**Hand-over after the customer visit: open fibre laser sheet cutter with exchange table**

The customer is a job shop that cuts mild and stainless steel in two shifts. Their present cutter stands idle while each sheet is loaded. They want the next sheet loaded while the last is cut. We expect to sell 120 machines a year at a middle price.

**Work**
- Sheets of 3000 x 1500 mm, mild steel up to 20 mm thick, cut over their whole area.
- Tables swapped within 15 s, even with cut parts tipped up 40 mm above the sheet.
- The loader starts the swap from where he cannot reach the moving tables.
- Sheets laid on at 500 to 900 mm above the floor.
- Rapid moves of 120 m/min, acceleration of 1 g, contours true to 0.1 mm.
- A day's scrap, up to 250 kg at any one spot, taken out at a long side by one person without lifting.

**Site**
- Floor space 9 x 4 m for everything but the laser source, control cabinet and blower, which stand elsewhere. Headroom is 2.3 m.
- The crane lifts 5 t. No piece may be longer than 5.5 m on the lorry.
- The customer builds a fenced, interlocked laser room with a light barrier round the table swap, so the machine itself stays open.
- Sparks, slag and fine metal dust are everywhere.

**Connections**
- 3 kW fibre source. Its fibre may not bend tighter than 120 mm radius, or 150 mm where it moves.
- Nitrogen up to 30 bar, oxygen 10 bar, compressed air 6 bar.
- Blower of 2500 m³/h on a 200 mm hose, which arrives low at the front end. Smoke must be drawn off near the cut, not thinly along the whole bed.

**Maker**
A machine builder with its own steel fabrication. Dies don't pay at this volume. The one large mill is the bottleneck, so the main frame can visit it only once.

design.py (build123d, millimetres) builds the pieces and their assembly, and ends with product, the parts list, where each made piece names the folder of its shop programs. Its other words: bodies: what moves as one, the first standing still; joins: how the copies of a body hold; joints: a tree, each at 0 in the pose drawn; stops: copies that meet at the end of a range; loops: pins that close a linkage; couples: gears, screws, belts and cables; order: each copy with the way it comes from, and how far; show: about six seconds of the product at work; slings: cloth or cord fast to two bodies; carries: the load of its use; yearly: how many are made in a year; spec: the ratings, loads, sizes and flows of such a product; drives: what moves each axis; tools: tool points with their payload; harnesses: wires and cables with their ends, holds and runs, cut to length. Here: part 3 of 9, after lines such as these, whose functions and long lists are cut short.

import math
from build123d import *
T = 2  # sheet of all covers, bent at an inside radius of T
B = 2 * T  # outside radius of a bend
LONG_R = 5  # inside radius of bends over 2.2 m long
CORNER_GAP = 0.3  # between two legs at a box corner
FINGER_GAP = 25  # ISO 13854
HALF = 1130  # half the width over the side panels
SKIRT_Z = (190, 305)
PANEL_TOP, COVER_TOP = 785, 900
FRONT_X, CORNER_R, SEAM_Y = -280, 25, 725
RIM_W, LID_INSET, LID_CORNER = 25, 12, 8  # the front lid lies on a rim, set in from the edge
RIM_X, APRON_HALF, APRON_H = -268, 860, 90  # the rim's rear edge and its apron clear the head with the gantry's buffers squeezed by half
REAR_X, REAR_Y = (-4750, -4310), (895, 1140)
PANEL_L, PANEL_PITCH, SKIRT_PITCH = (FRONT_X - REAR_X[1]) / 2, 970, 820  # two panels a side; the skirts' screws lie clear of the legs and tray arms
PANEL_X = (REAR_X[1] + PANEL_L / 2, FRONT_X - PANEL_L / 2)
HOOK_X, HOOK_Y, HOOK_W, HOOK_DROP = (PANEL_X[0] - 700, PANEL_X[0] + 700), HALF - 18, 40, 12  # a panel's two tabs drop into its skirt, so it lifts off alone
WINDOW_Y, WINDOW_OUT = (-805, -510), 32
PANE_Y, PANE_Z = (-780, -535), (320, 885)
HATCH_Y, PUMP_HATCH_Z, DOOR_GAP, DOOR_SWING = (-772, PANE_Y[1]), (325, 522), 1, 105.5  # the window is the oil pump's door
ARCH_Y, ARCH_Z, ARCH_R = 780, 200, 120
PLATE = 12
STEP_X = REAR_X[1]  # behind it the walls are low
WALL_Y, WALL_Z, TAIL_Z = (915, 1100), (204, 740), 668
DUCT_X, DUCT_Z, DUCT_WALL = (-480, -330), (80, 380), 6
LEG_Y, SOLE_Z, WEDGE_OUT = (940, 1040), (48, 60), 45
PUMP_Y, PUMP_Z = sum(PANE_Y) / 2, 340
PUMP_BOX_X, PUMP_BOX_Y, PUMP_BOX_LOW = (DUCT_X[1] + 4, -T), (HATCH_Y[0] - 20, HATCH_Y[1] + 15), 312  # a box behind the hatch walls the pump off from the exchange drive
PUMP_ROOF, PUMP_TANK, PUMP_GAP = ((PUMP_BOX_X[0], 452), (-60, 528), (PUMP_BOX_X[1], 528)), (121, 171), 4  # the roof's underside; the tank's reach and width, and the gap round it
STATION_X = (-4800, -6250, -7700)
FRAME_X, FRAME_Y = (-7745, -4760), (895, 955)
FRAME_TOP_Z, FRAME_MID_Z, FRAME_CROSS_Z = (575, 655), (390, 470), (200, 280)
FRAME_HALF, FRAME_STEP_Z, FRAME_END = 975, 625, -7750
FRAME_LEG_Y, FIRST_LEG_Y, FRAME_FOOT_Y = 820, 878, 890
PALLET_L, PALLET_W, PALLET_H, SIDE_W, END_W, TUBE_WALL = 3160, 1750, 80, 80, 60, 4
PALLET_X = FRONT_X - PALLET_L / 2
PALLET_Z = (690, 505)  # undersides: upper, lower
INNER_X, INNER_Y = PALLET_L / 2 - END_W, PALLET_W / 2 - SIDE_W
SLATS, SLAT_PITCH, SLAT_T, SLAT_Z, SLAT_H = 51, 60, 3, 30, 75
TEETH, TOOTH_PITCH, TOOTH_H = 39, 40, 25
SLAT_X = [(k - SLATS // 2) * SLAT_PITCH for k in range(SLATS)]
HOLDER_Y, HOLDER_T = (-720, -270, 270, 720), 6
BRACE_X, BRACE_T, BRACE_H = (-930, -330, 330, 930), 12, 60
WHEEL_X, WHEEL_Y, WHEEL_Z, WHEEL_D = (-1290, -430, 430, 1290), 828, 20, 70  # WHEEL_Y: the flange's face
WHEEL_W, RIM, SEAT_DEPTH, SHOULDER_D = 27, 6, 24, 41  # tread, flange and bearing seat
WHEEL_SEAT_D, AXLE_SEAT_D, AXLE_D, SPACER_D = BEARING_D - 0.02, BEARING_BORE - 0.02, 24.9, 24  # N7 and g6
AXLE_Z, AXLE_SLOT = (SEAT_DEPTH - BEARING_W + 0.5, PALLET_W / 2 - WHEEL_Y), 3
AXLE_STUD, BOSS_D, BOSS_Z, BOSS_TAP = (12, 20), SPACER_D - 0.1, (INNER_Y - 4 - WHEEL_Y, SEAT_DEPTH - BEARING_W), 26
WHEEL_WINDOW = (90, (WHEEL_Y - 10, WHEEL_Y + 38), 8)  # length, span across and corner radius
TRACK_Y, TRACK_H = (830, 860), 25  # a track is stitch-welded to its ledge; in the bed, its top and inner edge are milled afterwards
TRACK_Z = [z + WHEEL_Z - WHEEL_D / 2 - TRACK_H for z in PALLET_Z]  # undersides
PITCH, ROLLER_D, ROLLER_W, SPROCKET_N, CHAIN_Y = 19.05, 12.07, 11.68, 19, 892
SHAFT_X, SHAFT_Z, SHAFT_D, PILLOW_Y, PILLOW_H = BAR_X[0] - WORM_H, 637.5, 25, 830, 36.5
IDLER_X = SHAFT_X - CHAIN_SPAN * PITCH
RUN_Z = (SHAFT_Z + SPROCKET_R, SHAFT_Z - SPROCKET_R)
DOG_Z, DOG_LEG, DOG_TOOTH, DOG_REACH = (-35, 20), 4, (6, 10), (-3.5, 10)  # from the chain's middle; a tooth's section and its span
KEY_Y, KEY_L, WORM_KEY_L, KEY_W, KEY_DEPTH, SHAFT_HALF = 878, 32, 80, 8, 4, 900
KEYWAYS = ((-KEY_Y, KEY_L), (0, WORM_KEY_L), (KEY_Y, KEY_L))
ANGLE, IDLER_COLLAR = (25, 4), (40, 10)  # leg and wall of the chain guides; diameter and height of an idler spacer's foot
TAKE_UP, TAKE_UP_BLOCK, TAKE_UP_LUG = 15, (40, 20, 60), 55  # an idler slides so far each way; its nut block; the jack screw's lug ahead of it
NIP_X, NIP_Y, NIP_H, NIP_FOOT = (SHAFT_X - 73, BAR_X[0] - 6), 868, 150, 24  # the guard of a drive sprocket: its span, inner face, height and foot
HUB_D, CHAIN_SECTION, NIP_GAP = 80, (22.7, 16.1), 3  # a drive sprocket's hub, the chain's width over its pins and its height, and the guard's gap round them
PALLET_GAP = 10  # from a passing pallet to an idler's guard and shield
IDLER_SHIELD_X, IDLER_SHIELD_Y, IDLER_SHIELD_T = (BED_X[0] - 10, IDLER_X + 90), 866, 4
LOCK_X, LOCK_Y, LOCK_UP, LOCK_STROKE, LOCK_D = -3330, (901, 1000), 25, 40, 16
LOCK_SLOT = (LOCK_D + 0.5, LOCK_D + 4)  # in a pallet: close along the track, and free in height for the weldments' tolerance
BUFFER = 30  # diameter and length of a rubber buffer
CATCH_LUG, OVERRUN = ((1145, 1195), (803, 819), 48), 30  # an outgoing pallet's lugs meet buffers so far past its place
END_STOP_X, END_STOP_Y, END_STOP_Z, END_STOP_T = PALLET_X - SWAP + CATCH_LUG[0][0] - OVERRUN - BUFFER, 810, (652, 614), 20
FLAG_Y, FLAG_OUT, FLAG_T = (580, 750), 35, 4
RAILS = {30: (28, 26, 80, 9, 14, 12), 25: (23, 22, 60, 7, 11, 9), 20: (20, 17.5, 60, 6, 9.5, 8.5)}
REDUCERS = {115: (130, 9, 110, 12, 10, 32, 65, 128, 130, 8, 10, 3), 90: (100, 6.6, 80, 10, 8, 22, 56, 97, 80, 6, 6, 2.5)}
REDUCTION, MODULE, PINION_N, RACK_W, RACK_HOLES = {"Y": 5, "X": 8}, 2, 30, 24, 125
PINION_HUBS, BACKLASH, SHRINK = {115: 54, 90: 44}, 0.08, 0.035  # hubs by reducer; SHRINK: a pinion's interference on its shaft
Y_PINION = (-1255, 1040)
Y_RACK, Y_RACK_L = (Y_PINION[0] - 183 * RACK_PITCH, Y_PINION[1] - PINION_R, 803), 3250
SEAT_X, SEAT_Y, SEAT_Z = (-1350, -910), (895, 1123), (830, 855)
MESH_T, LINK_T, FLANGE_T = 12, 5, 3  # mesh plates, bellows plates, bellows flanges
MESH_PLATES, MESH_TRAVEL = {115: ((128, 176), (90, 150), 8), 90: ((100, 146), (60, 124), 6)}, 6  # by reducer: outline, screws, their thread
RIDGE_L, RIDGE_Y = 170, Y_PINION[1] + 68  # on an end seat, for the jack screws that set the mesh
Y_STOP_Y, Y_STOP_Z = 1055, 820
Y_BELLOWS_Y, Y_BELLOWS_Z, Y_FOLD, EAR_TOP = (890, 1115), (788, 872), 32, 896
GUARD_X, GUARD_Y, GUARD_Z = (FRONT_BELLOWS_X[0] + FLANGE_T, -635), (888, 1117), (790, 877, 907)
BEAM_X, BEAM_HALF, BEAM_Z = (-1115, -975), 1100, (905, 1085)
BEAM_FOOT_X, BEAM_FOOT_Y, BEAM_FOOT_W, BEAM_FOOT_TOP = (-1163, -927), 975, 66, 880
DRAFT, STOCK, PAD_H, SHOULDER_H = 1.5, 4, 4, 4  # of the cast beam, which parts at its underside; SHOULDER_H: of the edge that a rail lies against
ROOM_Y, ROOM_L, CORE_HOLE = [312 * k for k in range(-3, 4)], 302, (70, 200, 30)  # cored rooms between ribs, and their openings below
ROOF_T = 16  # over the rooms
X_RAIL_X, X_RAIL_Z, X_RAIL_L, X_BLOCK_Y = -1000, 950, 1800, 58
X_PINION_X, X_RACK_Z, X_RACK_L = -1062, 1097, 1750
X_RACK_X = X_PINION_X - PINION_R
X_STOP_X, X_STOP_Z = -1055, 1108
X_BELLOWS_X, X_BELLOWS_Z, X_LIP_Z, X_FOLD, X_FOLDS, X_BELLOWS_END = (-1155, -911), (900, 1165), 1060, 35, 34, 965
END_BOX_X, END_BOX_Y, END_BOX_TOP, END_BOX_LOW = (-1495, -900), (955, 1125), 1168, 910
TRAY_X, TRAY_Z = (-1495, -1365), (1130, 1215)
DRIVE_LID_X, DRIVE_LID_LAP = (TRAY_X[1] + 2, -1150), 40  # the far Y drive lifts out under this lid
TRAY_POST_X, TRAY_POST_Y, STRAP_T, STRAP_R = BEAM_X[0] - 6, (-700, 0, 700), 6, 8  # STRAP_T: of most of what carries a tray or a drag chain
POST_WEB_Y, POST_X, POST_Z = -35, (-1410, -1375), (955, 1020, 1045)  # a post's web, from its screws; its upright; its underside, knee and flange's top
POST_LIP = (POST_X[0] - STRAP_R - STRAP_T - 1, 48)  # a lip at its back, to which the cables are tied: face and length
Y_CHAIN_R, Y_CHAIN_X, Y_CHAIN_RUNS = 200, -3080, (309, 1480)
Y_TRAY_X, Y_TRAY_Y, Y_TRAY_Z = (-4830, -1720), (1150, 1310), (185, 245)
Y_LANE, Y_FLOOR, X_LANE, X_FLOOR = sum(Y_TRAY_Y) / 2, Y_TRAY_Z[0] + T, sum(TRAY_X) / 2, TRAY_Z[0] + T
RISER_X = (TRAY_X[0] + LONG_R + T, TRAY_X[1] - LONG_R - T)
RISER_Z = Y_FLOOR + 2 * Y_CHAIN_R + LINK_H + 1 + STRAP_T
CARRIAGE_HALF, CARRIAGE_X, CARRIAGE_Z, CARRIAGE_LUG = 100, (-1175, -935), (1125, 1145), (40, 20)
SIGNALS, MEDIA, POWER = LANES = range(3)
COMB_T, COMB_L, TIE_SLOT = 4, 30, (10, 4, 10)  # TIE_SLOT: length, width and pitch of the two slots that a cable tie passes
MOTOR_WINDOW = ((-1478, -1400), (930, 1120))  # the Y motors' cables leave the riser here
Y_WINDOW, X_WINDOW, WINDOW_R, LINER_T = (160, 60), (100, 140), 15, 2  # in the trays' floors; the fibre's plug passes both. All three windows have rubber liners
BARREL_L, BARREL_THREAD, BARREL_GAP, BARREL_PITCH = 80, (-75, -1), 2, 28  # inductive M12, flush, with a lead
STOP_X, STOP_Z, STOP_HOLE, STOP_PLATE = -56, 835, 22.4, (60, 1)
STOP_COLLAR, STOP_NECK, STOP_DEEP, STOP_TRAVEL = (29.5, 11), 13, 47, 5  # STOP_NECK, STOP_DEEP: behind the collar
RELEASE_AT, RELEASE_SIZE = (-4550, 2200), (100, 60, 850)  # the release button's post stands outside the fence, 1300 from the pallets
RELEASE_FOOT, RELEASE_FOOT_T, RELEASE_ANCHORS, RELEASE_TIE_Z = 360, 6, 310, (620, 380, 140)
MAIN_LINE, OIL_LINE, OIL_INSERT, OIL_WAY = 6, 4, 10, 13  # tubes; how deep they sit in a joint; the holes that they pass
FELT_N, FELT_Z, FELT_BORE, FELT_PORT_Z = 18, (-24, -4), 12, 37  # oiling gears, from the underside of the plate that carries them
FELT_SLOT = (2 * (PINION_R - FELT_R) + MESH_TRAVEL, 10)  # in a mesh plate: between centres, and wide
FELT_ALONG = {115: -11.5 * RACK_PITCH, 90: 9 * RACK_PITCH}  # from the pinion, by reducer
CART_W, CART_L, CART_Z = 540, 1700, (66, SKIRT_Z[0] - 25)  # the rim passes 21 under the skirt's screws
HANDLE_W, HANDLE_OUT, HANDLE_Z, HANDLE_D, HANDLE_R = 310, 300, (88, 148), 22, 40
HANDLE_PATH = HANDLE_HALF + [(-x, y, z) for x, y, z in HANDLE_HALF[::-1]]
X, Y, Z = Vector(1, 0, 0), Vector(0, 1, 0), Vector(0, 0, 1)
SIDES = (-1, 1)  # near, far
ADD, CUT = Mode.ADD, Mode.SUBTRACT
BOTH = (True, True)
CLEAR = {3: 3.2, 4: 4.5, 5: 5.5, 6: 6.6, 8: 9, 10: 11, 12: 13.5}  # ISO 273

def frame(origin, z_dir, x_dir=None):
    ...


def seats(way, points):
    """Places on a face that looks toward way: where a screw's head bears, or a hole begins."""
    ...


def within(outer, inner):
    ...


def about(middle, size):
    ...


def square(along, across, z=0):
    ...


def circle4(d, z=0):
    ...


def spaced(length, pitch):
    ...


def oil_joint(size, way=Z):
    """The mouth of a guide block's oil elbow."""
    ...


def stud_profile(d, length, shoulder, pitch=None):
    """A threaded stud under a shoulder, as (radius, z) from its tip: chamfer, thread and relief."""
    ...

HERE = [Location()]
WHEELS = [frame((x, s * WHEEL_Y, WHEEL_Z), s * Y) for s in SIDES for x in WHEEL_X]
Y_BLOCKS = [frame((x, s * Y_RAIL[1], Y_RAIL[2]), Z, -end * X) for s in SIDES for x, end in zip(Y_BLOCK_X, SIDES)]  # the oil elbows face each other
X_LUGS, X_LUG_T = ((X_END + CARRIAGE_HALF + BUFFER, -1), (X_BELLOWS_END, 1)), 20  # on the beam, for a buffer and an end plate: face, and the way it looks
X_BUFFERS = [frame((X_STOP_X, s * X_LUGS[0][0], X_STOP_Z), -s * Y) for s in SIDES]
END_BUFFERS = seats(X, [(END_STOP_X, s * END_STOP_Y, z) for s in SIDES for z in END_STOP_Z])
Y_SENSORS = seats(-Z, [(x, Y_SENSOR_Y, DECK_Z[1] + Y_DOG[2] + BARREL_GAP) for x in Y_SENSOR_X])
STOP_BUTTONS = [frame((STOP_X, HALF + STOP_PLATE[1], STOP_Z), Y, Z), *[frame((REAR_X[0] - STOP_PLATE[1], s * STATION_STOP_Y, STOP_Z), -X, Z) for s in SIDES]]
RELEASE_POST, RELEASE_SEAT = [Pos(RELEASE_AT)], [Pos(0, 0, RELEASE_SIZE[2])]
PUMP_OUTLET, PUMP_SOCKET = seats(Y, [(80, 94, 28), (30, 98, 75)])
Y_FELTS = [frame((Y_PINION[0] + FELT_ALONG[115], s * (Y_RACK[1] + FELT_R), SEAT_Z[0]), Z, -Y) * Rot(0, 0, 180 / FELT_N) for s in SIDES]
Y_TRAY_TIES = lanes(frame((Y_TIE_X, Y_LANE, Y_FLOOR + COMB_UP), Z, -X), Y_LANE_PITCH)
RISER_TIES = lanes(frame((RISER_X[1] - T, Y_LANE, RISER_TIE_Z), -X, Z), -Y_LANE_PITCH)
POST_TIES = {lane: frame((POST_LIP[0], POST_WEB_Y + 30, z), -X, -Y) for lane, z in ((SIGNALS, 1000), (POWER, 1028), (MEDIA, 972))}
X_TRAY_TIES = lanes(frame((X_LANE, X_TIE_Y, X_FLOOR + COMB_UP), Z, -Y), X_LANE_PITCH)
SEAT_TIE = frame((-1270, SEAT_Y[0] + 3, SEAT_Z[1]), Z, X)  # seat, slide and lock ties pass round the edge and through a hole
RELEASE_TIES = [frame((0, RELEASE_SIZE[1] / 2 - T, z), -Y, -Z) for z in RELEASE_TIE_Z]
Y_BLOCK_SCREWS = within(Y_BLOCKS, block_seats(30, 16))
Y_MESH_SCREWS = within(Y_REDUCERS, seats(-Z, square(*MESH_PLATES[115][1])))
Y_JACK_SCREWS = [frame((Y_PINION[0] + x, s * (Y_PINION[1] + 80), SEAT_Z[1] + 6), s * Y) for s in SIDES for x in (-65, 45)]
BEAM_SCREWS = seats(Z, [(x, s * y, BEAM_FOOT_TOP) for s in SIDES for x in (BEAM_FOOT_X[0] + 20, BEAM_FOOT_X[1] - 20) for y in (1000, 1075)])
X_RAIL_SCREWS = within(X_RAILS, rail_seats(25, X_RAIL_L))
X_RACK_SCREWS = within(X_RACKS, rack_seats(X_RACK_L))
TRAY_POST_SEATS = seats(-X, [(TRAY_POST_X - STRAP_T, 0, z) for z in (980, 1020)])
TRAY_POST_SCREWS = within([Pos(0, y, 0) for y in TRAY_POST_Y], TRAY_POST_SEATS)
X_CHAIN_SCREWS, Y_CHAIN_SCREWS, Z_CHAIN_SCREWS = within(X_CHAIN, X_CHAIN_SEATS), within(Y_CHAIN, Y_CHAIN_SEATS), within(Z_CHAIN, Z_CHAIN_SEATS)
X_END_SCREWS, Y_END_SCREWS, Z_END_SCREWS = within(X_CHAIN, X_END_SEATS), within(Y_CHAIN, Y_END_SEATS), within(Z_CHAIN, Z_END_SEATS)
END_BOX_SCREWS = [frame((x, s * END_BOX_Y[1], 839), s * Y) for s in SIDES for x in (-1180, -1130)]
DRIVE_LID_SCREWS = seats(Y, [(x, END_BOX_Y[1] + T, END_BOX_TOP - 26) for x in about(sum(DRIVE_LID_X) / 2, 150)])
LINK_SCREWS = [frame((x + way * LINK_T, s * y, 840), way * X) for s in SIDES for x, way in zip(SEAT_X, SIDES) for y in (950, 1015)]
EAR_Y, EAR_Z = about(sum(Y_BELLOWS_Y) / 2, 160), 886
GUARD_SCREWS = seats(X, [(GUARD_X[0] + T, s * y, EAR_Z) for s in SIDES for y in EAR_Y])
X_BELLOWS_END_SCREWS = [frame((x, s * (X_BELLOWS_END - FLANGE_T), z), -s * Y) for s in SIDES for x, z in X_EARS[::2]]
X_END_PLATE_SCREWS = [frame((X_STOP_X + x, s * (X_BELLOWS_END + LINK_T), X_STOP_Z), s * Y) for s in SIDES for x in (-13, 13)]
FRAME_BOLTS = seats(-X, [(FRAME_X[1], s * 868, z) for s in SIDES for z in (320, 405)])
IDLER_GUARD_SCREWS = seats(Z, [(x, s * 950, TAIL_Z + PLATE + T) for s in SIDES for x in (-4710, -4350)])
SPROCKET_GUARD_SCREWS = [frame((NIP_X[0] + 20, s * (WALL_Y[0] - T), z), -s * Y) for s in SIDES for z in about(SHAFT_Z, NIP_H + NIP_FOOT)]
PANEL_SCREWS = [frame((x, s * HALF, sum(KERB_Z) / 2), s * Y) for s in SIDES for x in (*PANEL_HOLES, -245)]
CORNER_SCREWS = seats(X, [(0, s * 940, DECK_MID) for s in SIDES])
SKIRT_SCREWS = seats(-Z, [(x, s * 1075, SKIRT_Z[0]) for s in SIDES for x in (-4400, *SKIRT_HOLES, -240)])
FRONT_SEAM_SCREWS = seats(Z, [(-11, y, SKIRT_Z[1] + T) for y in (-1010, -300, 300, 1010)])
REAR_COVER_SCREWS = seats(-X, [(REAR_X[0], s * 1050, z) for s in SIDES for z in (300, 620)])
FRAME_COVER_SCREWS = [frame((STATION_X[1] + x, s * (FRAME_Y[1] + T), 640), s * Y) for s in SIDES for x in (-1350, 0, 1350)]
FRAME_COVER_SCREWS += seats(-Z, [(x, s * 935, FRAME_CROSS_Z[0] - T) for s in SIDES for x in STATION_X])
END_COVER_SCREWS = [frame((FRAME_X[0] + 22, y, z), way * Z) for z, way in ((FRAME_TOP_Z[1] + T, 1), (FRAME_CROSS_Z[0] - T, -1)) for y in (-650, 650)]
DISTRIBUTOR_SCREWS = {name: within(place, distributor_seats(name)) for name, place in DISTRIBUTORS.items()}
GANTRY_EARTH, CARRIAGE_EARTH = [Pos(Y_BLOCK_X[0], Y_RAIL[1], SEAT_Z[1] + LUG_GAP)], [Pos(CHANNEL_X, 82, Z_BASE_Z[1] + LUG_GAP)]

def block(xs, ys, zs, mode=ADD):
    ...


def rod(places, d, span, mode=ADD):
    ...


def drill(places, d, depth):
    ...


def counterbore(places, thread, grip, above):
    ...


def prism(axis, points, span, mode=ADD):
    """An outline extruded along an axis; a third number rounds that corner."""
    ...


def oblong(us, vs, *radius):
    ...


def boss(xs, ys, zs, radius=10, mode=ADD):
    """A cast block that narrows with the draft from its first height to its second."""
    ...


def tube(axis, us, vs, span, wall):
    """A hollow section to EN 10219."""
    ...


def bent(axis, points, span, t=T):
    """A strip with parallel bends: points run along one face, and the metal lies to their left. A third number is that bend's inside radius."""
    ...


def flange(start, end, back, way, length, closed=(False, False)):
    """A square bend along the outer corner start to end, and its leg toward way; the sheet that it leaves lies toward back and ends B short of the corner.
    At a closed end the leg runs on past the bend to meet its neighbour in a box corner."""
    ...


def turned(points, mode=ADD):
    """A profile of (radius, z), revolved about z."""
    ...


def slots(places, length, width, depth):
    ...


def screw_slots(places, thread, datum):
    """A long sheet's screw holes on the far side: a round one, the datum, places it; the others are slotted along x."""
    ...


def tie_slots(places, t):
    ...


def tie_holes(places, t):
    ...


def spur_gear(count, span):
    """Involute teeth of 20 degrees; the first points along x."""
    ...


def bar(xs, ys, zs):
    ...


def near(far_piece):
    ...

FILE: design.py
def make_frame_sole():
    with BuildPart() as sole:
        prism(Z, [(-120, FRAME_LEG_Y - 50), (120, FRAME_LEG_Y - 50), (120, FRAME_LEG_Y + 20), (45, FRAME_Y[1], 20), (-45, FRAME_Y[1], 20), (-120, FRAME_LEG_Y + 20)], SOLE_Z)
        rod([Pos(0, FRAME_FOOT_Y, 0)], 20, SOLE_Z, CUT)
    return sole.part


def make_joint_plate():
    with BuildPart() as plate:
        block((FRAME_X[1], FRAME_X[1] + PLATE), (840, FRAME_Y[1]), (285, 440))
        drill(FRAME_BOLTS, CLEAR[12], PLATE)
    return plate.part


def make_end_stop():
    low, ledge_z, top, inner, outer = PALLET_Z[1] + PALLET_H + 8, TRACK_Z[0] - PLATE, END_STOP_Z[0] + 12, *about(END_STOP_Y, BUFFER)
    with BuildPart() as stop:  # reaches in between the two pallets, and carries a buffer for each
        prism(X, [(inner, low), (FRAME_Y[0], low), (FRAME_Y[0], ledge_z), (outer, ledge_z), (outer, top), (inner, top)], (END_STOP_X - END_STOP_T, END_STOP_X))
        drill(END_BUFFERS, 8, END_STOP_T)
    return stop.part


def make_frame_side_cover():
    low, wall = FRAME_CROSS_Z[0] - T, FRAME_Y[1] + T
    with BuildPart() as cover:
        bent(X, [(920, low), (FRAME_HALF, low, LONG_R), (FRAME_HALF, FRAME_STEP_Z, LONG_R), (wall, FRAME_STEP_Z, LONG_R), (wall, FRAME_TOP_Z[1] - 3)], about(STATION_X[1], 2 * (STATION_X[1] - FRAME_END - T)))
        for front, rear in zip(STATION_X, STATION_X[1:]):  # a tab stays under each cross tube
            block((rear + 60, front - 60), (FRAME_Y[0], FRAME_HALF), (low, low + LONG_R + B), CUT)
        screw_slots(FRAME_COVER_SCREWS, 4, datum=1)
    return cover.part


def make_frame_end_cover():
    low, high = FRAME_CROSS_Z[0] - T, FRAME_TOP_Z[1] + T
    with BuildPart() as cover:
        block((FRAME_END, FRAME_END + T), about(0, 2 * FRAME_HALF), (low + B, high - B))
        flange((FRAME_END, -FRAME_Y[1], high), (FRAME_END, FRAME_Y[1], high), -Z, X, 45)
        flange((FRAME_END, -FRAME_Y[0] + 150, low), (FRAME_END, FRAME_Y[0] - 150, low), Z, X, 45)
        drill(END_COVER_SCREWS, CLEAR[4], T)
    return cover.part


# Pallets
def make_pallet_side():
    ys, (window, across, corner) = (INNER_Y, PALLET_W / 2), WHEEL_WINDOW
    with BuildPart() as side:
        tube(X, ys, (0, PALLET_H), about(0, PALLET_L), TUBE_WALL)
        for s in SIDES:  # mitres
            prism(Z, [(s * INNER_X, ys[0]), (s * PALLET_L / 2, ys[0]), (s * PALLET_L / 2, ys[1])], (0, PALLET_H), CUT)
        for x in WHEEL_X:  # the wheels stand out below
            prism(Z, oblong(about(x, window), across, corner), (0, TUBE_WALL), CUT)
        rod(WHEELS[4:], 25, (0, SIDE_W), CUT)
        drill(WHEELS[4:], SPACER_D, SIDE_W)
        for s in SIDES:
            prism(Y, oblong(about(s * (LOCK_X - PALLET_X), LOCK_SLOT[0]), about(LOCK_UP, LOCK_SLOT[1]), LOCK_D / 2), (ys[1] - TUBE_WALL, ys[1]), CUT)
    return side.part


def make_pallet_end():
    with BuildPart() as end:
        tube(Y, (INNER_X, PALLET_L / 2), (0, PALLET_H), about(0, PALLET_W), TUBE_WALL)
        for s in SIDES:  # mitres
            prism(Z, [(INNER_X, s * INNER_Y), (INNER_X, s * PALLET_W / 2), (PALLET_L / 2, s * PALLET_W / 2)], (0, PALLET_H), CUT)
    return end.part


def make_slat_holder():
    with BuildPart() as holder:
        block(about(0, 2 * INNER_X), about(0, HOLDER_T), (0, PALLET_H))
        with Locations(*[(x, 0, PALLET_H) for x in SLAT_X]):
            Box(SLAT_T + 0.4, HOLDER_T, 2 * (PALLET_H - SLAT_Z), mode=CUT)
        with Locations(*[(x, 0, 0) for x in BRACE_X]):  # halved over the braces
            Box(BRACE_T + 0.4, HOLDER_T, BRACE_H, mode=CUT)
    return holder.part


def make_pallet_brace():
    with BuildPart() as brace:
        block(about(0, BRACE_T), about(0, 2 * INNER_Y), (0, BRACE_H))
        with Locations(*[(0, y, BRACE_H) for y in HOLDER_Y]):
            Box(BRACE_T, HOLDER_T + 0.4, BRACE_H, mode=CUT)
        rod(seats(X, [(0, s * 640, BRACE_H / 2) for s in SIDES]), 22, about(0, BRACE_T), CUT)  # for the shackles of a sling
    return brace.part


def make_slat():
    half, root = INNER_Y - 2, SLAT_H - TOOTH_H
    teeth = [p for y in spaced(TEETH * TOOTH_PITCH, TOOTH_PITCH) for p in ((y - TOOTH_PITCH / 2, root), (y, SLAT_H))]
    with BuildPart() as slat:
        prism(X, [(half, 0), (-half, 0), (-half, root), *teeth, (TEETH * TOOTH_PITCH / 2, root), (half, root)], about(0, SLAT_T))
    return slat.part


def make_pallet_wheel():
    tread, seat, shoulder = WHEEL_D / 2, WHEEL_SEAT_D / 2, SHOULDER_D / 2  # housing seat 3204
    with BuildPart() as wheel:
        turned([(seat + 1, -RIM), (tread + RIM - 1, -RIM), (tread + RIM, 1 - RIM), (tread + RIM, -1), (tread, 0), (tread, WHEEL_W - 1), (tread - 1, WHEEL_W),
                (shoulder, WHEEL_W), (shoulder, SEAT_DEPTH), (seat, SEAT_DEPTH), (seat, 1 - RIM)])
    return wheel.part


def make_wheel_axle():
    (start, end), seat, head = AXLE_Z, AXLE_SEAT_D / 2, AXLE_D / 2
    with BuildPart() as axle:  # its shoulder clamps the inner ring against the boss, and its head rests in the tube's outer wall
        turned([*stud_profile(*AXLE_STUD, start), (seat - 1, start), (seat, start + 1), (seat, SEAT_DEPTH), (head, SEAT_DEPTH), (head, end), (0, end)])
        block(about(0, AXLE_SLOT), about(0, AXLE_D), (end - AXLE_SLOT, end), CUT)  # a driver holds it
    return axle.part


def make_axle_boss():
    with BuildPart() as axle_boss:  # slid to the wheel gauge in the finished frame, then welded
        rod(HERE, BOSS_D, BOSS_Z)
        drill([Pos(0, 0, BOSS_Z[1])], AXLE_STUD[0], BOSS_TAP)
    return axle_boss.part


def make_catch_lug():
    return bar(CATCH_LUG[0], CATCH_LUG[1], (0, CATCH_LUG[2]))


def make_chain_dog():
    y, (low, top), (tip, root), (y0, y1) = PALLET_W / 2, DOG_Z, DOG_REACH, about(CHAIN_Y, DOG_TOOTH[1])
    with BuildPart() as dog:  # three teeth stand between the chain's rollers; it is tacked on with them in the taut chain
        prism(X, [(y, low), (y + DOG_LEG, low), (y + DOG_LEG, root), (y0, root), (y0, tip), (y1, tip), (y1, top), (y, top)], about(0, 2 * PITCH + DOG_TOOTH[0]))
        slots([frame((s * PITCH / 2, y1, tip), Y, Z) for s in SIDES], 2 * (root - 2 - tip), PITCH - DOG_TOOTH[0], DOG_TOOTH[1])
    return dog.part


def make_switch_flag():
    x = PALLET_L / 2
    with BuildPart() as flag:  # the stop switch senses its near leg
        bent(Z, [(x, FLAG_Y[0]), (x + FLAG_OUT, FLAG_Y[0]), (x + FLAG_OUT, FLAG_Y[1]), (x, FLAG_Y[1])], (2, PALLET_H - 2), FLAG_T)
    return flag.part


def make_calibration_plate():
    with BuildPart() as plate:
        prism(Z, oblong((-PALLET_L / 2 - 110, -INNER_X - 10), (-660, -405), 6), (PALLET_H, PALLET_H + 4))
    return plate.part


# Exchange drive
def make_cross_shaft():
    with BuildPart() as shaft:
        rod(seats(Y, [(0, 0, 0)]), SHAFT_D, about(0, 2 * SHAFT_HALF))
        chamfer(shaft.edges().filter_by(GeomType.CIRCLE), 1)
        for y, length in KEYWAYS:  # keyed shaft 25, DIN 6885
            slots([frame((0, y, SHAFT_D / 2), Z, Y)], length, KEY_W, KEY_DEPTH)
    return shaft.part


def make_idler_spacer():
    wall = CHAIN_Y - WALL_Y[0]
    with BuildPart() as spacer:  # its foot bridges the wall's slot, its nose bears on the inner ring
        rod(HERE, IDLER_COLLAR[0], (wall, wall + IDLER_COLLAR[1]))
        rod(HERE, SPACER_D, (wall, -9))
        rod(HERE, 16.5, (wall, 0), CUT)
    return spacer.part


def make_take_up_block():
    with BuildPart() as nut:  # the idler's bolt clamps it behind the wall; the tail cap keeps it from turning
        Box(*TAKE_UP_BLOCK)
        rod(seats(Y, [(0, 0, 0)]), 16, about(0, TAKE_UP_BLOCK[1]), CUT)
    return nut.part


def make_take_up_lug():
    with BuildPart() as lug:
        block((-14, 16), about(0, 40), (0, 20))
        rod(HERE, 10, (0, 20), CUT)
    return lug.part


def make_far_idler_guard():
    foot, top = TAIL_Z + PLATE, RUN_Z[0] + DOG_Z[1] + 10
    with BuildPart() as guard:  # roofs the idler and the chain's upper run behind the deck
        bent(X, [(965, foot + T), (WALL_Y[0] + 15, foot + T), (WALL_Y[0] + 15, top), (PALLET_W / 2 + PALLET_GAP, top)], (IDLER_SHIELD_X[0], STEP_X - 4))
        drill(IDLER_GUARD_SCREWS, CLEAR[6], T)
    return guard.part


def make_near_idler_guard():
    return near(make_far_idler_guard())


def make_idler_shield():
    (x0, x1), y, edges = IDLER_SHIELD_X, IDLER_SHIELD_Y, (PALLET_Z[1] + PALLET_H + PALLET_GAP, PALLET_Z[0] - PALLET_GAP)
    with BuildPart() as shield:  # leaves the wall between the chain's runs, and covers the idler's face between the pallets' levels
        bent(Z, [(x0, y), (x1, y), (x1, WALL_Y[0])], edges, IDLER_SHIELD_T)
        for z in edges:  # the chain dogs pass its leg when the pallets are first rolled in
            block((x1 - 25, x1), (y, WALL_Y[0]), about(z, 2 * PALLET_GAP), CUT)
        slots([frame((IDLER_X, y, SHAFT_Z), -Y, X)], 40 + 2 * TAKE_UP, 40, IDLER_SHIELD_T)  # a socket reaches the idler's bolt
    return shield.part

def make_sprocket_guard():
    (x0, x1), (low, high), wall, (wide, tall) = NIP_X, about(SHAFT_Z, NIP_H), WALL_Y[0], CHAIN_SECTION
    with BuildPart() as guard:  # boxes in a drive sprocket against the wall and the front bar
        block((x0 + B, x1), (NIP_Y, NIP_Y + T), (low + B, high - B))
        flange((x0, NIP_Y, low + B + 1), (x0, NIP_Y, high - B - 1), X, Y, wall - NIP_Y - 1, BOTH)
        for z, out in ((low, -Z), (high, Z)):
            flange((x0 + B + 1, NIP_Y, z), (x1, NIP_Y, z), -out, Y, wall - NIP_Y - B)
            flange((x0 + B + 1, wall, z - out.Z * T), (x1, wall, z - out.Z * T), -Y, out, NIP_FOOT)
        slots([frame(((SHAFT_X + x1) / 2, NIP_Y, SHAFT_Z), -Y, X)], x1 - SHAFT_X + HUB_D + 2 * NIP_GAP, HUB_D + 2 * NIP_GAP, T)
        for z in RUN_Z:  # the chain passes
            prism(X, oblong((CHAIN_Y - wide / 2 - NIP_GAP, wall + B), about(z, tall + 2 * NIP_GAP), T), (x0, x0 + T), CUT)
        drill(SPROCKET_GUARD_SCREWS, CLEAR[6], T)
    return guard.part


# Scrap carts
def make_cart_tray():
    x, y, z = CART_W / 2, CART_L / 2, CART_Z[0]
    with BuildPart() as tray:
        block(about(0, CART_W - 2 * B), about(0, CART_L - 2 * B), (z, z + T))
        for s in SIDES:
            flange((s * x, B - y + 1, z), (s * x, y - B - 1, z), -s * X, Z, CART_Z[1] - z, BOTH)
            flange((B - x + 1, s * y, z), (x - B - 1, s * y, z), -s * Y, Z, CART_Z[1] - z, BOTH)
    return tray.part


def make_cart_handle():
    with BuildPart() as handle:
        with BuildLine() as path:
            FilletPolyline(*HANDLE_PATH, radius=HANDLE_R)
        with BuildSketch(Plane(origin=HANDLE_PATH[0], z_dir=-Y)):
            Circle(HANDLE_D / 2)
        sweep(path=path.wire())
    return handle.part


# Cladding
def make_side_panel():
    span, foot = about(PANEL_X[0], PANEL_L - 1), SKIRT_Z[1]
    edges = [span[0], *[x for middle in HOOK_X for x in about(middle, HOOK_W)], span[1]]
    with BuildPart() as panel:
        bent(X, [(HOOK_Y, foot - HOOK_DROP), (HOOK_Y, foot), (HALF, foot), (HALF, PANEL_TOP), (Y_BELLOWS_Y[1] + 2, PANEL_TOP)], span)
        for between in zip(edges[::2], edges[1::2]):
            block(between, (HOOK_Y - T, HOOK_Y + B), (foot - HOOK_DROP, foot + T), CUT)
        drill(PANEL_SCREWS, CLEAR[6], T)
    return panel.part


def make_side_skirt():
    with BuildPart() as skirt:
        bent(X, [(HALF - 70, SKIRT_Z[0]), (HALF, SKIRT_Z[0]), (HALF, SKIRT_Z[1]), (HALF - 27, SKIRT_Z[1])], about(PANEL_X[0], PANEL_L - 1))
        drill(SKIRT_SCREWS, CLEAR[6], T)
        slots([Pos(x, HOOK_Y, SKIRT_Z[1]) for x in HOOK_X], HOOK_W + 8, B + 1, T)
    return skirt.part


def arch():
    """The exhaust hose's way out through the front."""
    rod(seats(X, [(0, ARCH_Y, ARCH_Z)]), 2 * ARCH_R, (-30, 0), CUT)
    block((-30, 0), about(ARCH_Y, 2 * ARCH_R), (0, ARCH_Z), CUT)


def hatch():
    """The way to the oil pump's filler, behind the window"""
    prism(X, oblong(HATCH_Y, PUMP_HATCH_Z, 10), (-T, 0), CUT)


def corner_cover(s, start, end):
    """The front from its seam round the corner on side s; its foot flange runs from start to end."""
    low = SKIRT_Z[1]
    with BuildPart() as cover:
        bent(Z, [(0, SEAM_Y), (0, s * HALF, CORNER_R - T), (FRONT_X, s * HALF)][::s], (low, COVER_TOP - T))
        block((-T, 0), (start - T, end + T), (low, low + B), CUT)
        flange((0, start, low), (0, end, low), Z, -X, 18)
        arch()
        drill(PANEL_SCREWS + CORNER_SCREWS, CLEAR[6], T)
        drill(STOP_BUTTONS, STOP_HOLE, STOP_NECK)  # 22 hole, on the far side
        hatch()
        drill(FRONT_SEAM_SCREWS, 4.5, T)
    return cover.part


def make_far_front_cover():
    return corner_cover(1, 915, 1100)


def make_front_panel():
    return corner_cover(-1, -1100, 645)


def make_pump_box():
    x0, (y0, y1), low, top = PUMP_BOX_X[0], PUMP_BOX_Y, PUMP_BOX_LOW, PUMP_ROOF[-1][1] + B
    with BuildPart() as box:  # floor and sides; it slides over the pump with the front cover
        bent(X, [(y0, top), (y0, low), (y1, low), (y1, top)], PUMP_BOX_X)
        prism(Y, [*[(x, z + B) for x, z in PUMP_ROOF[:2]], (x0, top)], PUMP_BOX_Y, CUT)
        prism(Z, oblong((DUCT_X[0], DUCT_X[1] + PUMP_TANK[0] + PUMP_GAP), about(PUMP_Y, PUMP_TANK[1] + 2 * PUMP_GAP), 12), (low, low + T), CUT)
        for port, wide in ((PUMP_OUTLET, 16), (PUMP_SOCKET, 20)):  # the oil line and the plug pass
            x, _, z = port.position + (DUCT_X[1], 0, PUMP_Z)
            slots([frame((x0, y1, z), Y, X)], 2 * (x - x0) + wide, wide, T)
    return box.part


def make_pump_box_roof():
    with BuildPart() as roof:
        bent(Y, PUMP_ROOF, (PUMP_BOX_Y[0] + T, PUMP_BOX_Y[1] - T))
    return roof.part


def front_plan(inset, radius):
    return [(RIM_X + inset, inset - HALF), (-inset, inset - HALF, radius), (-inset, HALF - inset, radius), (RIM_X + inset, HALF - inset)]


def make_front_rim():
    with BuildPart() as rim:
        prism(Z, front_plan(0, CORNER_R), (COVER_TOP - T, COVER_TOP))
        prism(Z, front_plan(RIM_W, LID_CORNER), (COVER_TOP - T, COVER_TOP), CUT)
        block((RIM_X, RIM_X + B), about(0, 2 * (APRON_HALF + T)), (0, COVER_TOP), CUT)
        flange((RIM_X, -APRON_HALF, COVER_TOP), (RIM_X, APRON_HALF, COVER_TOP), X, -Z, APRON_H)
    return rim.part


def make_front_lid():
    with BuildPart() as lid:
        prism(Z, front_plan(LID_INSET, LID_CORNER), (COVER_TOP, COVER_TOP + T))
    return lid.part


def front_skirt(s, end):
    """The skirt round the front corner on side s, as far as the arch."""
    low, high = SKIRT_Z
    with BuildPart() as skirt:
        bent(Z, [(0, ARCH_Y), (0, s * HALF, CORNER_R - T), (FRONT_X, s * HALF)][::s], SKIRT_Z)
        block((-T, 0), (end - s * T, s * (1100 + T)), (high - B, high), CUT)
        flange((0, end, high), (0, s * 1100, high), -Z, -X, 18)
        block((FRONT_X, -30 + T), (s * (HALF - T), s * HALF), (low, low + B), CUT)
        flange((FRONT_X, s * HALF, low), (-30, s * HALF, low), Z, -s * Y, 70)
        arch()
        drill(SKIRT_SCREWS, CLEAR[6], T)
        drill(FRONT_SEAM_SCREWS, 3.3, 2 * T)
    return skirt.part


def make_front_skirt():
    return front_skirt(-1, 645)


def make_corner_skirt():
    return front_skirt(1, 915)


def make_window_frame():
    (y0, y1), z0, z1, x = WINDOW_Y, SKIRT_Z[1], COVER_TOP - T, WINDOW_OUT
    with BuildPart() as pan:
        block((x - T, x), (y0 + B, y1 - B), (z0 + B, z1 - B))
        for y, back in ((y0, Y), (y1, -Y)):
            flange((x, y, z0 + B + 1), (x, y, z1 - B - 1), back, -X, x - DOOR_GAP, BOTH)
        for z, back in ((z0, Z), (z1, -Z)):
            flange((x, y0 + B + 1, z), (x, y1 - B - 1, z), back, -X, x - DOOR_GAP, BOTH)
        prism(X, oblong((PANE_Y[0] + 12, PANE_Y[1] - 12), (PANE_Z[0] + 12, PANE_Z[1] - 12), 4), (x - T, x), CUT)
    return pan.part


def make_front_pane():
    return bar((WINDOW_OUT, WINDOW_OUT + 3), PANE_Y, PANE_Z)


def make_far_rear_cover():
    (x0, x1), (y0, y1), low, top = REAR_X, REAR_Y, SKIRT_Z[0], COVER_TOP
    with BuildPart() as cover:
        block((x0 + T, x1 - B), (y1 - T, y1), (low + B, top - B))
        flange((x0 + T, y1, top), (x1 - B - 1, y1, top), -Z, -Y, y1 - y0 - B, (False, True))
        flange((x0 + T, y0, top), (x1 - T - CORNER_GAP, y0, top), Y, -Z, 20)
        flange((x0 + T, y1, low), (x1 - B - 1, y1, low), Z, -Y, 80)
        flange((x1, y1, low + B + 1), (x1, y1, top - B - 1), -X, -Y, 28, BOTH)
        drill(SKIRT_SCREWS, CLEAR[6], T)
    return cover.part


def make_rear_cover_back():
    (y0, y1), low, lip = REAR_Y, SKIRT_Z[0], COVER_TOP - 25
    edge = PALLET_W / 2 + TRACK_Y[0] - WHEEL_Y + FINGER_GAP  # clear of a pallet that runs against its wheels' flanges
    with BuildPart() as back:  # the loading frame meets the bed under its step
        prism(X, [(FRAME_HALF + T, low), (y1, low, B), (y1, COVER_TOP, B), (y0, COVER_TOP, B), (y0, lip), (edge, lip - 20), (edge, TAIL_Z), (FRAME_HALF + T, TAIL_Z)], (REAR_X[0], REAR_X[0] + T))
        drill(REAR_COVER_SCREWS, CLEAR[6], T)
        drill(STOP_BUTTONS, STOP_HOLE, STOP_NECK)  # 22 hole
    return back.part


def make_near_rear_cover():
    return near(make_far_rear_cover())


# The release button's post
def make_release_post():
    wide, deep, top = RELEASE_SIZE
    x, y = wide / 2, deep / 2
    with BuildPart() as post:  # a channel, open toward the machine
        block((B - x, x - B), (y - T, y), (RELEASE_FOOT_T, top - B))
        for s in SIDES:
            flange((s * x, y, RELEASE_FOOT_T), (s * x, y, top - B - 1), -s * X, -Y, deep, (False, True))
        flange((B + 1 - x, y, top), (x - B - 1, y, top), -Z, -Y, deep, BOTH)
        drill(RELEASE_SEAT, STOP_HOLE, T)  # 22 hole
        tie_slots(RELEASE_TIES, T)
    return post.part


def make_release_foot():
    with BuildPart() as foot:
        prism(Z, oblong(about(0, RELEASE_FOOT), about(0, RELEASE_FOOT), 25), (0, RELEASE_FOOT_T))
        drill(seats(Z, square(RELEASE_ANCHORS, RELEASE_ANCHORS, RELEASE_FOOT_T)), CLEAR[10], RELEASE_FOOT_T)  # it is anchored on site
    return foot.part


# Gantry
def end_seat():
    x, y = Y_PINION
    with BuildPart() as seat:
        block(SEAT_X, SEAT_Y, SEAT_Z)
        block(about(x, RIDGE_L), (RIDGE_Y, SEAT_Y[1]), (SEAT_Z[1], SEAT_Z[1] + MESH_T))
        rod([Pos(x, y, 0)], 76, SEAT_Z, CUT)
        counterbore(Y_BLOCK_SCREWS, 8, 16, 10)  # square block 30
        drill(Y_MESH_SCREWS, 8, MESH_T + 25)
        drill(Y_JACK_SCREWS, 6, 12)
        rod(Y_JACK_SCREWS, 6, (0, 5), CUT)
        drill(BEAM_SCREWS, 12, 50)
        drill(END_BOX_SCREWS, 6, 21)
        drill(LINK_SCREWS, 6, 19)
        rod(within(Y_BLOCKS, [oil_joint(30)]), OIL_WAY, about(0, 50), CUT)
        rod(Y_FELTS, 10, (0, FELT_PORT_Z), CUT)
    return seat.part


def make_far_end_seat():
    with BuildPart() as seat:
        add(end_seat())
        drill(DISTRIBUTOR_SCREWS["Far distributor"], 5, 40)
        drill(Y_SENSORS, 12, BARREL_L)  # sensor M12 x 1
        drill(GANTRY_EARTH, 6, 30)
        tie_holes([SEAT_TIE], SEAT_Z[1] - SEAT_Z[0])
    return seat.part


def make_near_end_seat():
    with BuildPart() as seat:
        add(near(end_seat()))
        drill(DISTRIBUTOR_SCREWS["Near distributor"], 5, 40)
    return seat.part


def mesh_plate(size):
    """Carries a reducer; its slots let the pinion be set into the rack."""
    (bolts, _, spigot), (outline, screws, thread) = REDUCERS[size][:3], MESH_PLATES[size]
    with BuildPart() as plate:
        prism(Z, oblong(about(0, outline[0]), about(0, outline[1]), 6), (0, MESH_T))
        rod(HERE, spigot, (0, MESH_T), CUT)  # planetary square mount, H7
        drill(seats(-Z, circle4(bolts)), thread, MESH_T)
        slots([Pos(p) for p in square(*screws, MESH_T)], CLEAR[thread] + MESH_TRAVEL, CLEAR[thread], MESH_T)
        slots([Pos(0, abs(FELT_ALONG[size]), MESH_T)], sum(FELT_SLOT), FELT_SLOT[1], MESH_T)  # the oiling gear's axle passes
    return plate.part


def make_y_mesh_plate():
    return mesh_plate(115)


def make_x_mesh_plate():
    return mesh_plate(90)


def pinion(size, teeth_from):
    """Shrunk onto its reducer's keyed shaft."""
    hub, bore, key, key_up = PINION_HUBS[size], REDUCERS[size][5] - SHRINK, *REDUCERS[size][10:]
    with BuildPart() as gear:
        spur_gear(PINION_N, (teeth_from, teeth_from + RACK_W))
        span = (REDUCERS[size][3] + 2, teeth_from + RACK_W)
        rod(HERE, hub, span)
        turned([(0, span[0]), (bore / 2 + 1, span[0]), (bore / 2, span[0] + 1), (bore / 2, span[1]), (0, span[1])], CUT)
        block(about(0, key), (0, bore / 2 + key_up + 0.3), span, CUT)  # keyed hub, DIN 6885
    return gear.part


def make_y_pinion():
    return pinion(115, SEAT_Z[1] + MESH_T - Y_RACK[2] - RACK_W)


def make_x_pinion():
    return pinion(90, CARRIAGE_Z[1] + MESH_T - X_RACK_Z - RACK_W)


def beam_blank():
    """The beam's outside as it is cast, with stock on the pads."""
    (x0, x1), (z0, z1) = BEAM_X, BEAM_Z
    with BuildPart() as blank:
        boss((x0 - 5, x1), about(0, 2 * BEAM_HALF), (z0, z1 - PAD_H))
        boss((x1 - 30, x1 + SHOULDER_H + STOCK), about(0, X_RAIL_L + 30), (z0, X_RAIL_Z + 20))  # front rail's pad
        boss((X_RAIL_X - 22, X_RAIL_X + 15), about(0, X_RAIL_L + 30), (z1 - PAD_H, z1 + SHOULDER_H + STOCK))  # top rail's pad
        boss((x0, X_RACK_X - 4), about(0, X_RACK_L + 10), (z1 - PAD_H, X_RACK_Z + STOCK), 5)  # rack's pad
        for y in TRAY_POST_Y:
            boss((TRAY_POST_X - STOCK - 3, x0 + 20), about(y, 76), (z0, 1045))
        for s in SIDES:
            for x, way in zip(BEAM_FOOT_X, SIDES):  # a foot under each wall
                for z in (SEAT_Z[1] - STOCK, z0 + 3):
                    boss((x, x - way * BEAM_FOOT_W), (s * BEAM_FOOT_Y, s * BEAM_HALF), (z0, z))
            for face, way in X_LUGS:
                boss(about(X_STOP_X, 48), (s * (face + way * STOCK), s * (face - way * X_LUG_T)), (z1 - PAD_H, X_STOP_Z + 20), 5)
        top = blank.faces().filter_by(Plane.XY).filter_by_position(Axis.Z, z1 - PAD_H - 1, z1).sort_by(SortBy.AREA)[-1]
        fillet([edge for wire in top.inner_wires() for edge in wire.edges()], 3)
        front = blank.faces().filter_by_position(Axis.X, x1 - 6, x1).sort_by(SortBy.AREA)[-1]
        fillet([edge for edge in front.edges() if edge.center().Z < X_RAIL_Z + 30 and abs(edge.center().Y) < BEAM_FOOT_Y - 50], 3)
    return blank.part


def beam_core():
    (x0, x1), (z0, z1), (wide, long, corner) = BEAM_X, BEAM_Z, CORE_HOLE
    with BuildPart() as core:
        boss((x0 + 7, x1 - 15), about(0, ROOM_L + 4), (z0 + 10, z1 - PAD_H - ROOF_T), 16)
        fillet(core.edges().group_by(Axis.Z)[0] + core.edges().group_by(Axis.Z)[-1], 8)
        for z in (z0 + 15, z0 - 60):  # neck and print
            boss(about(sum(BEAM_X) / 2 - 4, wide), about(0, long), (z0, z), corner)
    return core.part


def beam_cuts():
    """What is milled off the casting: the way that the face looks, and the room that is cleared."""
    (x0, x1), (z0, z1), rail, along = BEAM_X, BEAM_Z, RAILS[25][0] / 2, about(0, X_RAIL_L + 40)
    return [
        (-Z, about(sum(BEAM_FOOT_X) / 2, 300), about(0, 2 * BEAM_HALF + 100), (SEAT_Z[1] - 50, SEAT_Z[1])),
        (Z, about(X_RAIL_X, 50), along, (z1 + SHOULDER_H, z1 + 60)),
        (Z, (X_RAIL_X - rail, X_RAIL_X + 50), along, (z1, z1 + 60)),  # rail bed 25
        (X, (x1 + SHOULDER_H, x1 + 50), along, (z0, z1)),
        (X, (x1, x1 + 50), along, (X_RAIL_Z - rail, z1)),  # rail bed 25
        (Z, (x0 - 30, X_RACK_X), along, (X_RACK_Z, z1 + 60)),
        *[(-X, (TRAY_POST_X - 50, TRAY_POST_X), about(y, 100), (z0, z1)) for y in TRAY_POST_Y],
        *[(Z, about(X_STOP_X, 50), (s * y, s * (y + way * 50)), (z1, z1 + 60)) for s in SIDES for y, way in X_LUGS]]


def make_beam():
    with BuildPart() as beam:
        add(beam_blank())
        with Locations(*[(0, y) for y in ROOM_Y]):
            add(beam_core(), mode=CUT)
        for _, *room in beam_cuts():
            block(*room, CUT)
        counterbore(BEAM_SCREWS, 12, BEAM_FOOT_TOP - SEAT_Z[1], 30)
        drill(X_RAIL_SCREWS, 6, 30)
        drill(X_RACK_SCREWS, 6, 34)
        drill(X_BUFFERS, 8, X_LUG_T)
        rod(X_BUFFERS, CLEAR[8], (-100, -X_LUG_T), CUT)  # the tap comes from the beam's end
        drill(X_END_PLATE_SCREWS, 6, 20)
        drill(TRAY_POST_SCREWS, 8, 30)
    return beam.part


def make_bellows_link():
    with BuildPart() as plate:  # between an end seat and a bellows; its tongue meets the buffer
        prism(X, [(Y_BELLOWS_Y[0], SEAT_Z[0]), (Y_STOP_Y - 25, SEAT_Z[0]), (Y_STOP_Y - 25, Y_STOP_Z - 16), (Y_STOP_Y + 25, Y_STOP_Z - 16), (Y_STOP_Y + 25, SEAT_Z[0]), (Y_BELLOWS_Y[1], SEAT_Z[0]), (Y_BELLOWS_Y[1], EAR_TOP), (Y_BELLOWS_Y[0], EAR_TOP)], about(0, LINK_T))
        drill(seats(X, [(LINK_T, p.position.Y, p.position.Z) for p in LINK_SCREWS[-2:]]), CLEAR[6], 2 * LINK_T)
        drill(seats(X, [(LINK_T, y, EAR_Z) for y in EAR_Y]), 5, 2 * LINK_T)
    return plate.part


def make_guard_deck():
    with BuildPart() as deck:
        bent(Y, [(GUARD_X[0], GUARD_Z[2]), (GUARD_X[0], GUARD_Z[1] - T), (GUARD_X[1], GUARD_Z[1] - T)], GUARD_Y)
        drill(GUARD_SCREWS, CLEAR[5], T)
    return deck.part


def make_guard_cheek():
    with BuildPart() as cheek:
        prism(Y, [(GUARD_X[0], GUARD_Z[0]), (GUARD_X[1], GUARD_Z[0]), (GUARD_X[1], GUARD_Z[1]), (GUARD_X[0], GUARD_Z[2])], about(0, T))
    return cheek.part


def end_box():
    (x0, x1), (y0, y1), top, low, step = END_BOX_X, END_BOX_Y, END_BOX_TOP, END_BOX_LOW, TRAY_X[1] + 1
    under = TRAY_Z[0] - 1
    with BuildPart() as box:
        prism(Y, [(x1 - B, top - B), (step, top - B), (step, under), (x0 + B, under), (x0 + B, low), (-1370, low), (-1370, 875), (-1355, 875), (-1355, 800), (-960, 800), (-960, 870), (x1 - B, 870)], (y1 - T, y1))
        flange((step, y1, top), (x1 - B - 1, y1, top), -Z, -Y, y1 - y0)
        flange((x1, y1, low), (x1, y1, top - B - 1), -X, -Y, y1 - y0)
        flange((x0, y1, low), (x0, y1, under), X, -Y, y1 - y0)
        slots([frame((Y_PINION[0] - 10, y1, SEAT_Z[1] + 2), Y, X)], 145, 20, T)  # a key reaches the jack screws
        drill(END_BOX_SCREWS, CLEAR[6], T)
    return box.part


def make_far_end_box():
    xs, (low, _) = MOTOR_WINDOW
    with BuildPart() as box:
        add(end_box())
        prism(Y, oblong(xs, (low, END_BOX_TOP), WINDOW_R), END_BOX_Y, CUT)
        block((END_BOX_X[0], DRIVE_LID_X[1] + 1), END_BOX_Y, (END_BOX_TOP - B - T, END_BOX_TOP), CUT)
        drill(DRIVE_LID_SCREWS, 3.3, 2 * T)
    return box.part


def make_drive_lid():
    (y0, y1), top = END_BOX_Y, END_BOX_TOP
    with BuildPart() as lid:
        bent(X, [(y1 + T, top - DRIVE_LID_LAP), (y1 + T, top), (y0, top)], DRIVE_LID_X)
        drill(DRIVE_LID_SCREWS, 4.5, T)
    return lid.part


def make_near_end_box():
    return near(end_box())


def x_bellows_outline(inset):
    (x0, x1), (z0, z1) = X_BELLOWS_X, X_BELLOWS_Z
    return [(x0 + inset, X_LIP_Z), (x0 + inset, z1 - inset), (x1 - inset, z1 - inset), (x1 - inset, z0)]


def make_x_end_plate():
    (x0, x1), (z0, z1) = X_BELLOWS_X, X_BELLOWS_Z
    with BuildPart() as plate:
        prism(Y, [(x0 - 20, X_LIP_Z), (x0 - 20, z1), (x1, z1), (x1, z0 - 18), (BEAM_X[1] + 12, z0 - 18), (BEAM_X[1] + 12, BEAM_Z[1] + 2), (BEAM_X[0] - 2, BEAM_Z[1] + 2), (BEAM_X[0] - 2, X_LIP_Z)], (X_BELLOWS_END, X_BELLOWS_END + LINK_T))
        drill(X_END_PLATE_SCREWS, CLEAR[6], LINK_T)
        drill(X_BELLOWS_END_SCREWS, 5, FLANGE_T + LINK_T)
    return plate.part


def make_x_chain_tray():
    with BuildPart() as tray:
        bent(Y, [(TRAY_X[0], TRAY_Z[1]), (TRAY_X[0], TRAY_Z[0], LONG_R), (TRAY_X[1], TRAY_Z[0], LONG_R), (TRAY_X[1], TRAY_Z[1])], (-END_BOX_Y[1], Y_TRAY_Y[1]))
        prism(Z, oblong(about(X_LANE, X_WINDOW[0]), about(Y_LANE, X_WINDOW[1]), WINDOW_R), (TRAY_Z[0], TRAY_Z[0] + T), CUT)  # the cables come up here
        drill(X_END_SCREWS, CLEAR[4], T)
    return tray.part


def tie_comb(ties, width):
    with BuildPart() as comb:  # spans a tray; the bundles are tied to it ahead of the drag chain
        with Locations(ties[MEDIA]):
            Box(COMB_L, width - 2 * T, COMB_T, align=(Align.CENTER, Align.CENTER, Align.MAX))
        tie_slots(ties, COMB_T)
    return comb.part


def make_x_tie_comb():
    return tie_comb(X_TRAY_TIES, TRAY_X[1] - TRAY_X[0])


def make_y_tie_comb():
    return tie_comb(Y_TRAY_TIES, Y_TRAY_Y[1] - Y_TRAY_Y[0])


def make_tray_post():
    (back, front), (low, knee, high), top = POST_X, POST_Z, TRAY_Z[0]
    web, tip, across = POST_WEB_Y - STRAP_T / 2, TRAY_X[0] + 10, about(0, 100)
    with BuildPart() as post:
        bent(Z, [(tip, web), (TRAY_POST_X, web, STRAP_R), (TRAY_POST_X, 25)], (low, top), STRAP_T)
        prism(Y, [(TRAY_POST_X, high), (TRAY_POST_X - 60, high), (front, knee, 20), (front, top), (TRAY_POST_X, top)], across, CUT)  # an arm on edge, under the X bellows
        prism(Y, [(tip, low), (back, low), (back, top - 25, 10), (tip, top - 15)], across, CUT)
        drill(TRAY_POST_SEATS, CLEAR[8], STRAP_T)
        bent(Z, [(POST_LIP[0], web + POST_LIP[1]), (POST_LIP[0], web, STRAP_R), (back, web)], (low, high), STRAP_T)
        tie_slots(POST_TIES.values(), STRAP_T)
    return post.part


def make_chain_riser():
    with BuildPart() as riser:
        bent(Z, oblong(RISER_X, Y_TRAY_Y), (RISER_Z, TRAY_Z[0]))
        prism(Y, oblong(*MOTOR_WINDOW, WINDOW_R), (Y_TRAY_Y[0], Y_LANE), CUT)
        tie_slots(RISER_TIES, T)
    return riser.part


def make_riser_foot():
    span, end = (RISER_Z - STRAP_T, RISER_Z), Y_CHAIN_X + Y_CHAIN_RUNS[1]
    with BuildPart() as foot:  # leads the Y drag chain's moving end; the cables rise through its window
        block((end - 60, RISER_X[1]), Y_TRAY_Y, span)
        prism(Z, oblong((end + 40, TRAY_X[1] - 20), about(Y_LANE, 120), 15), span, CUT)
        drill(Y_CHAIN_SCREWS, 6, 20)
    return foot.part
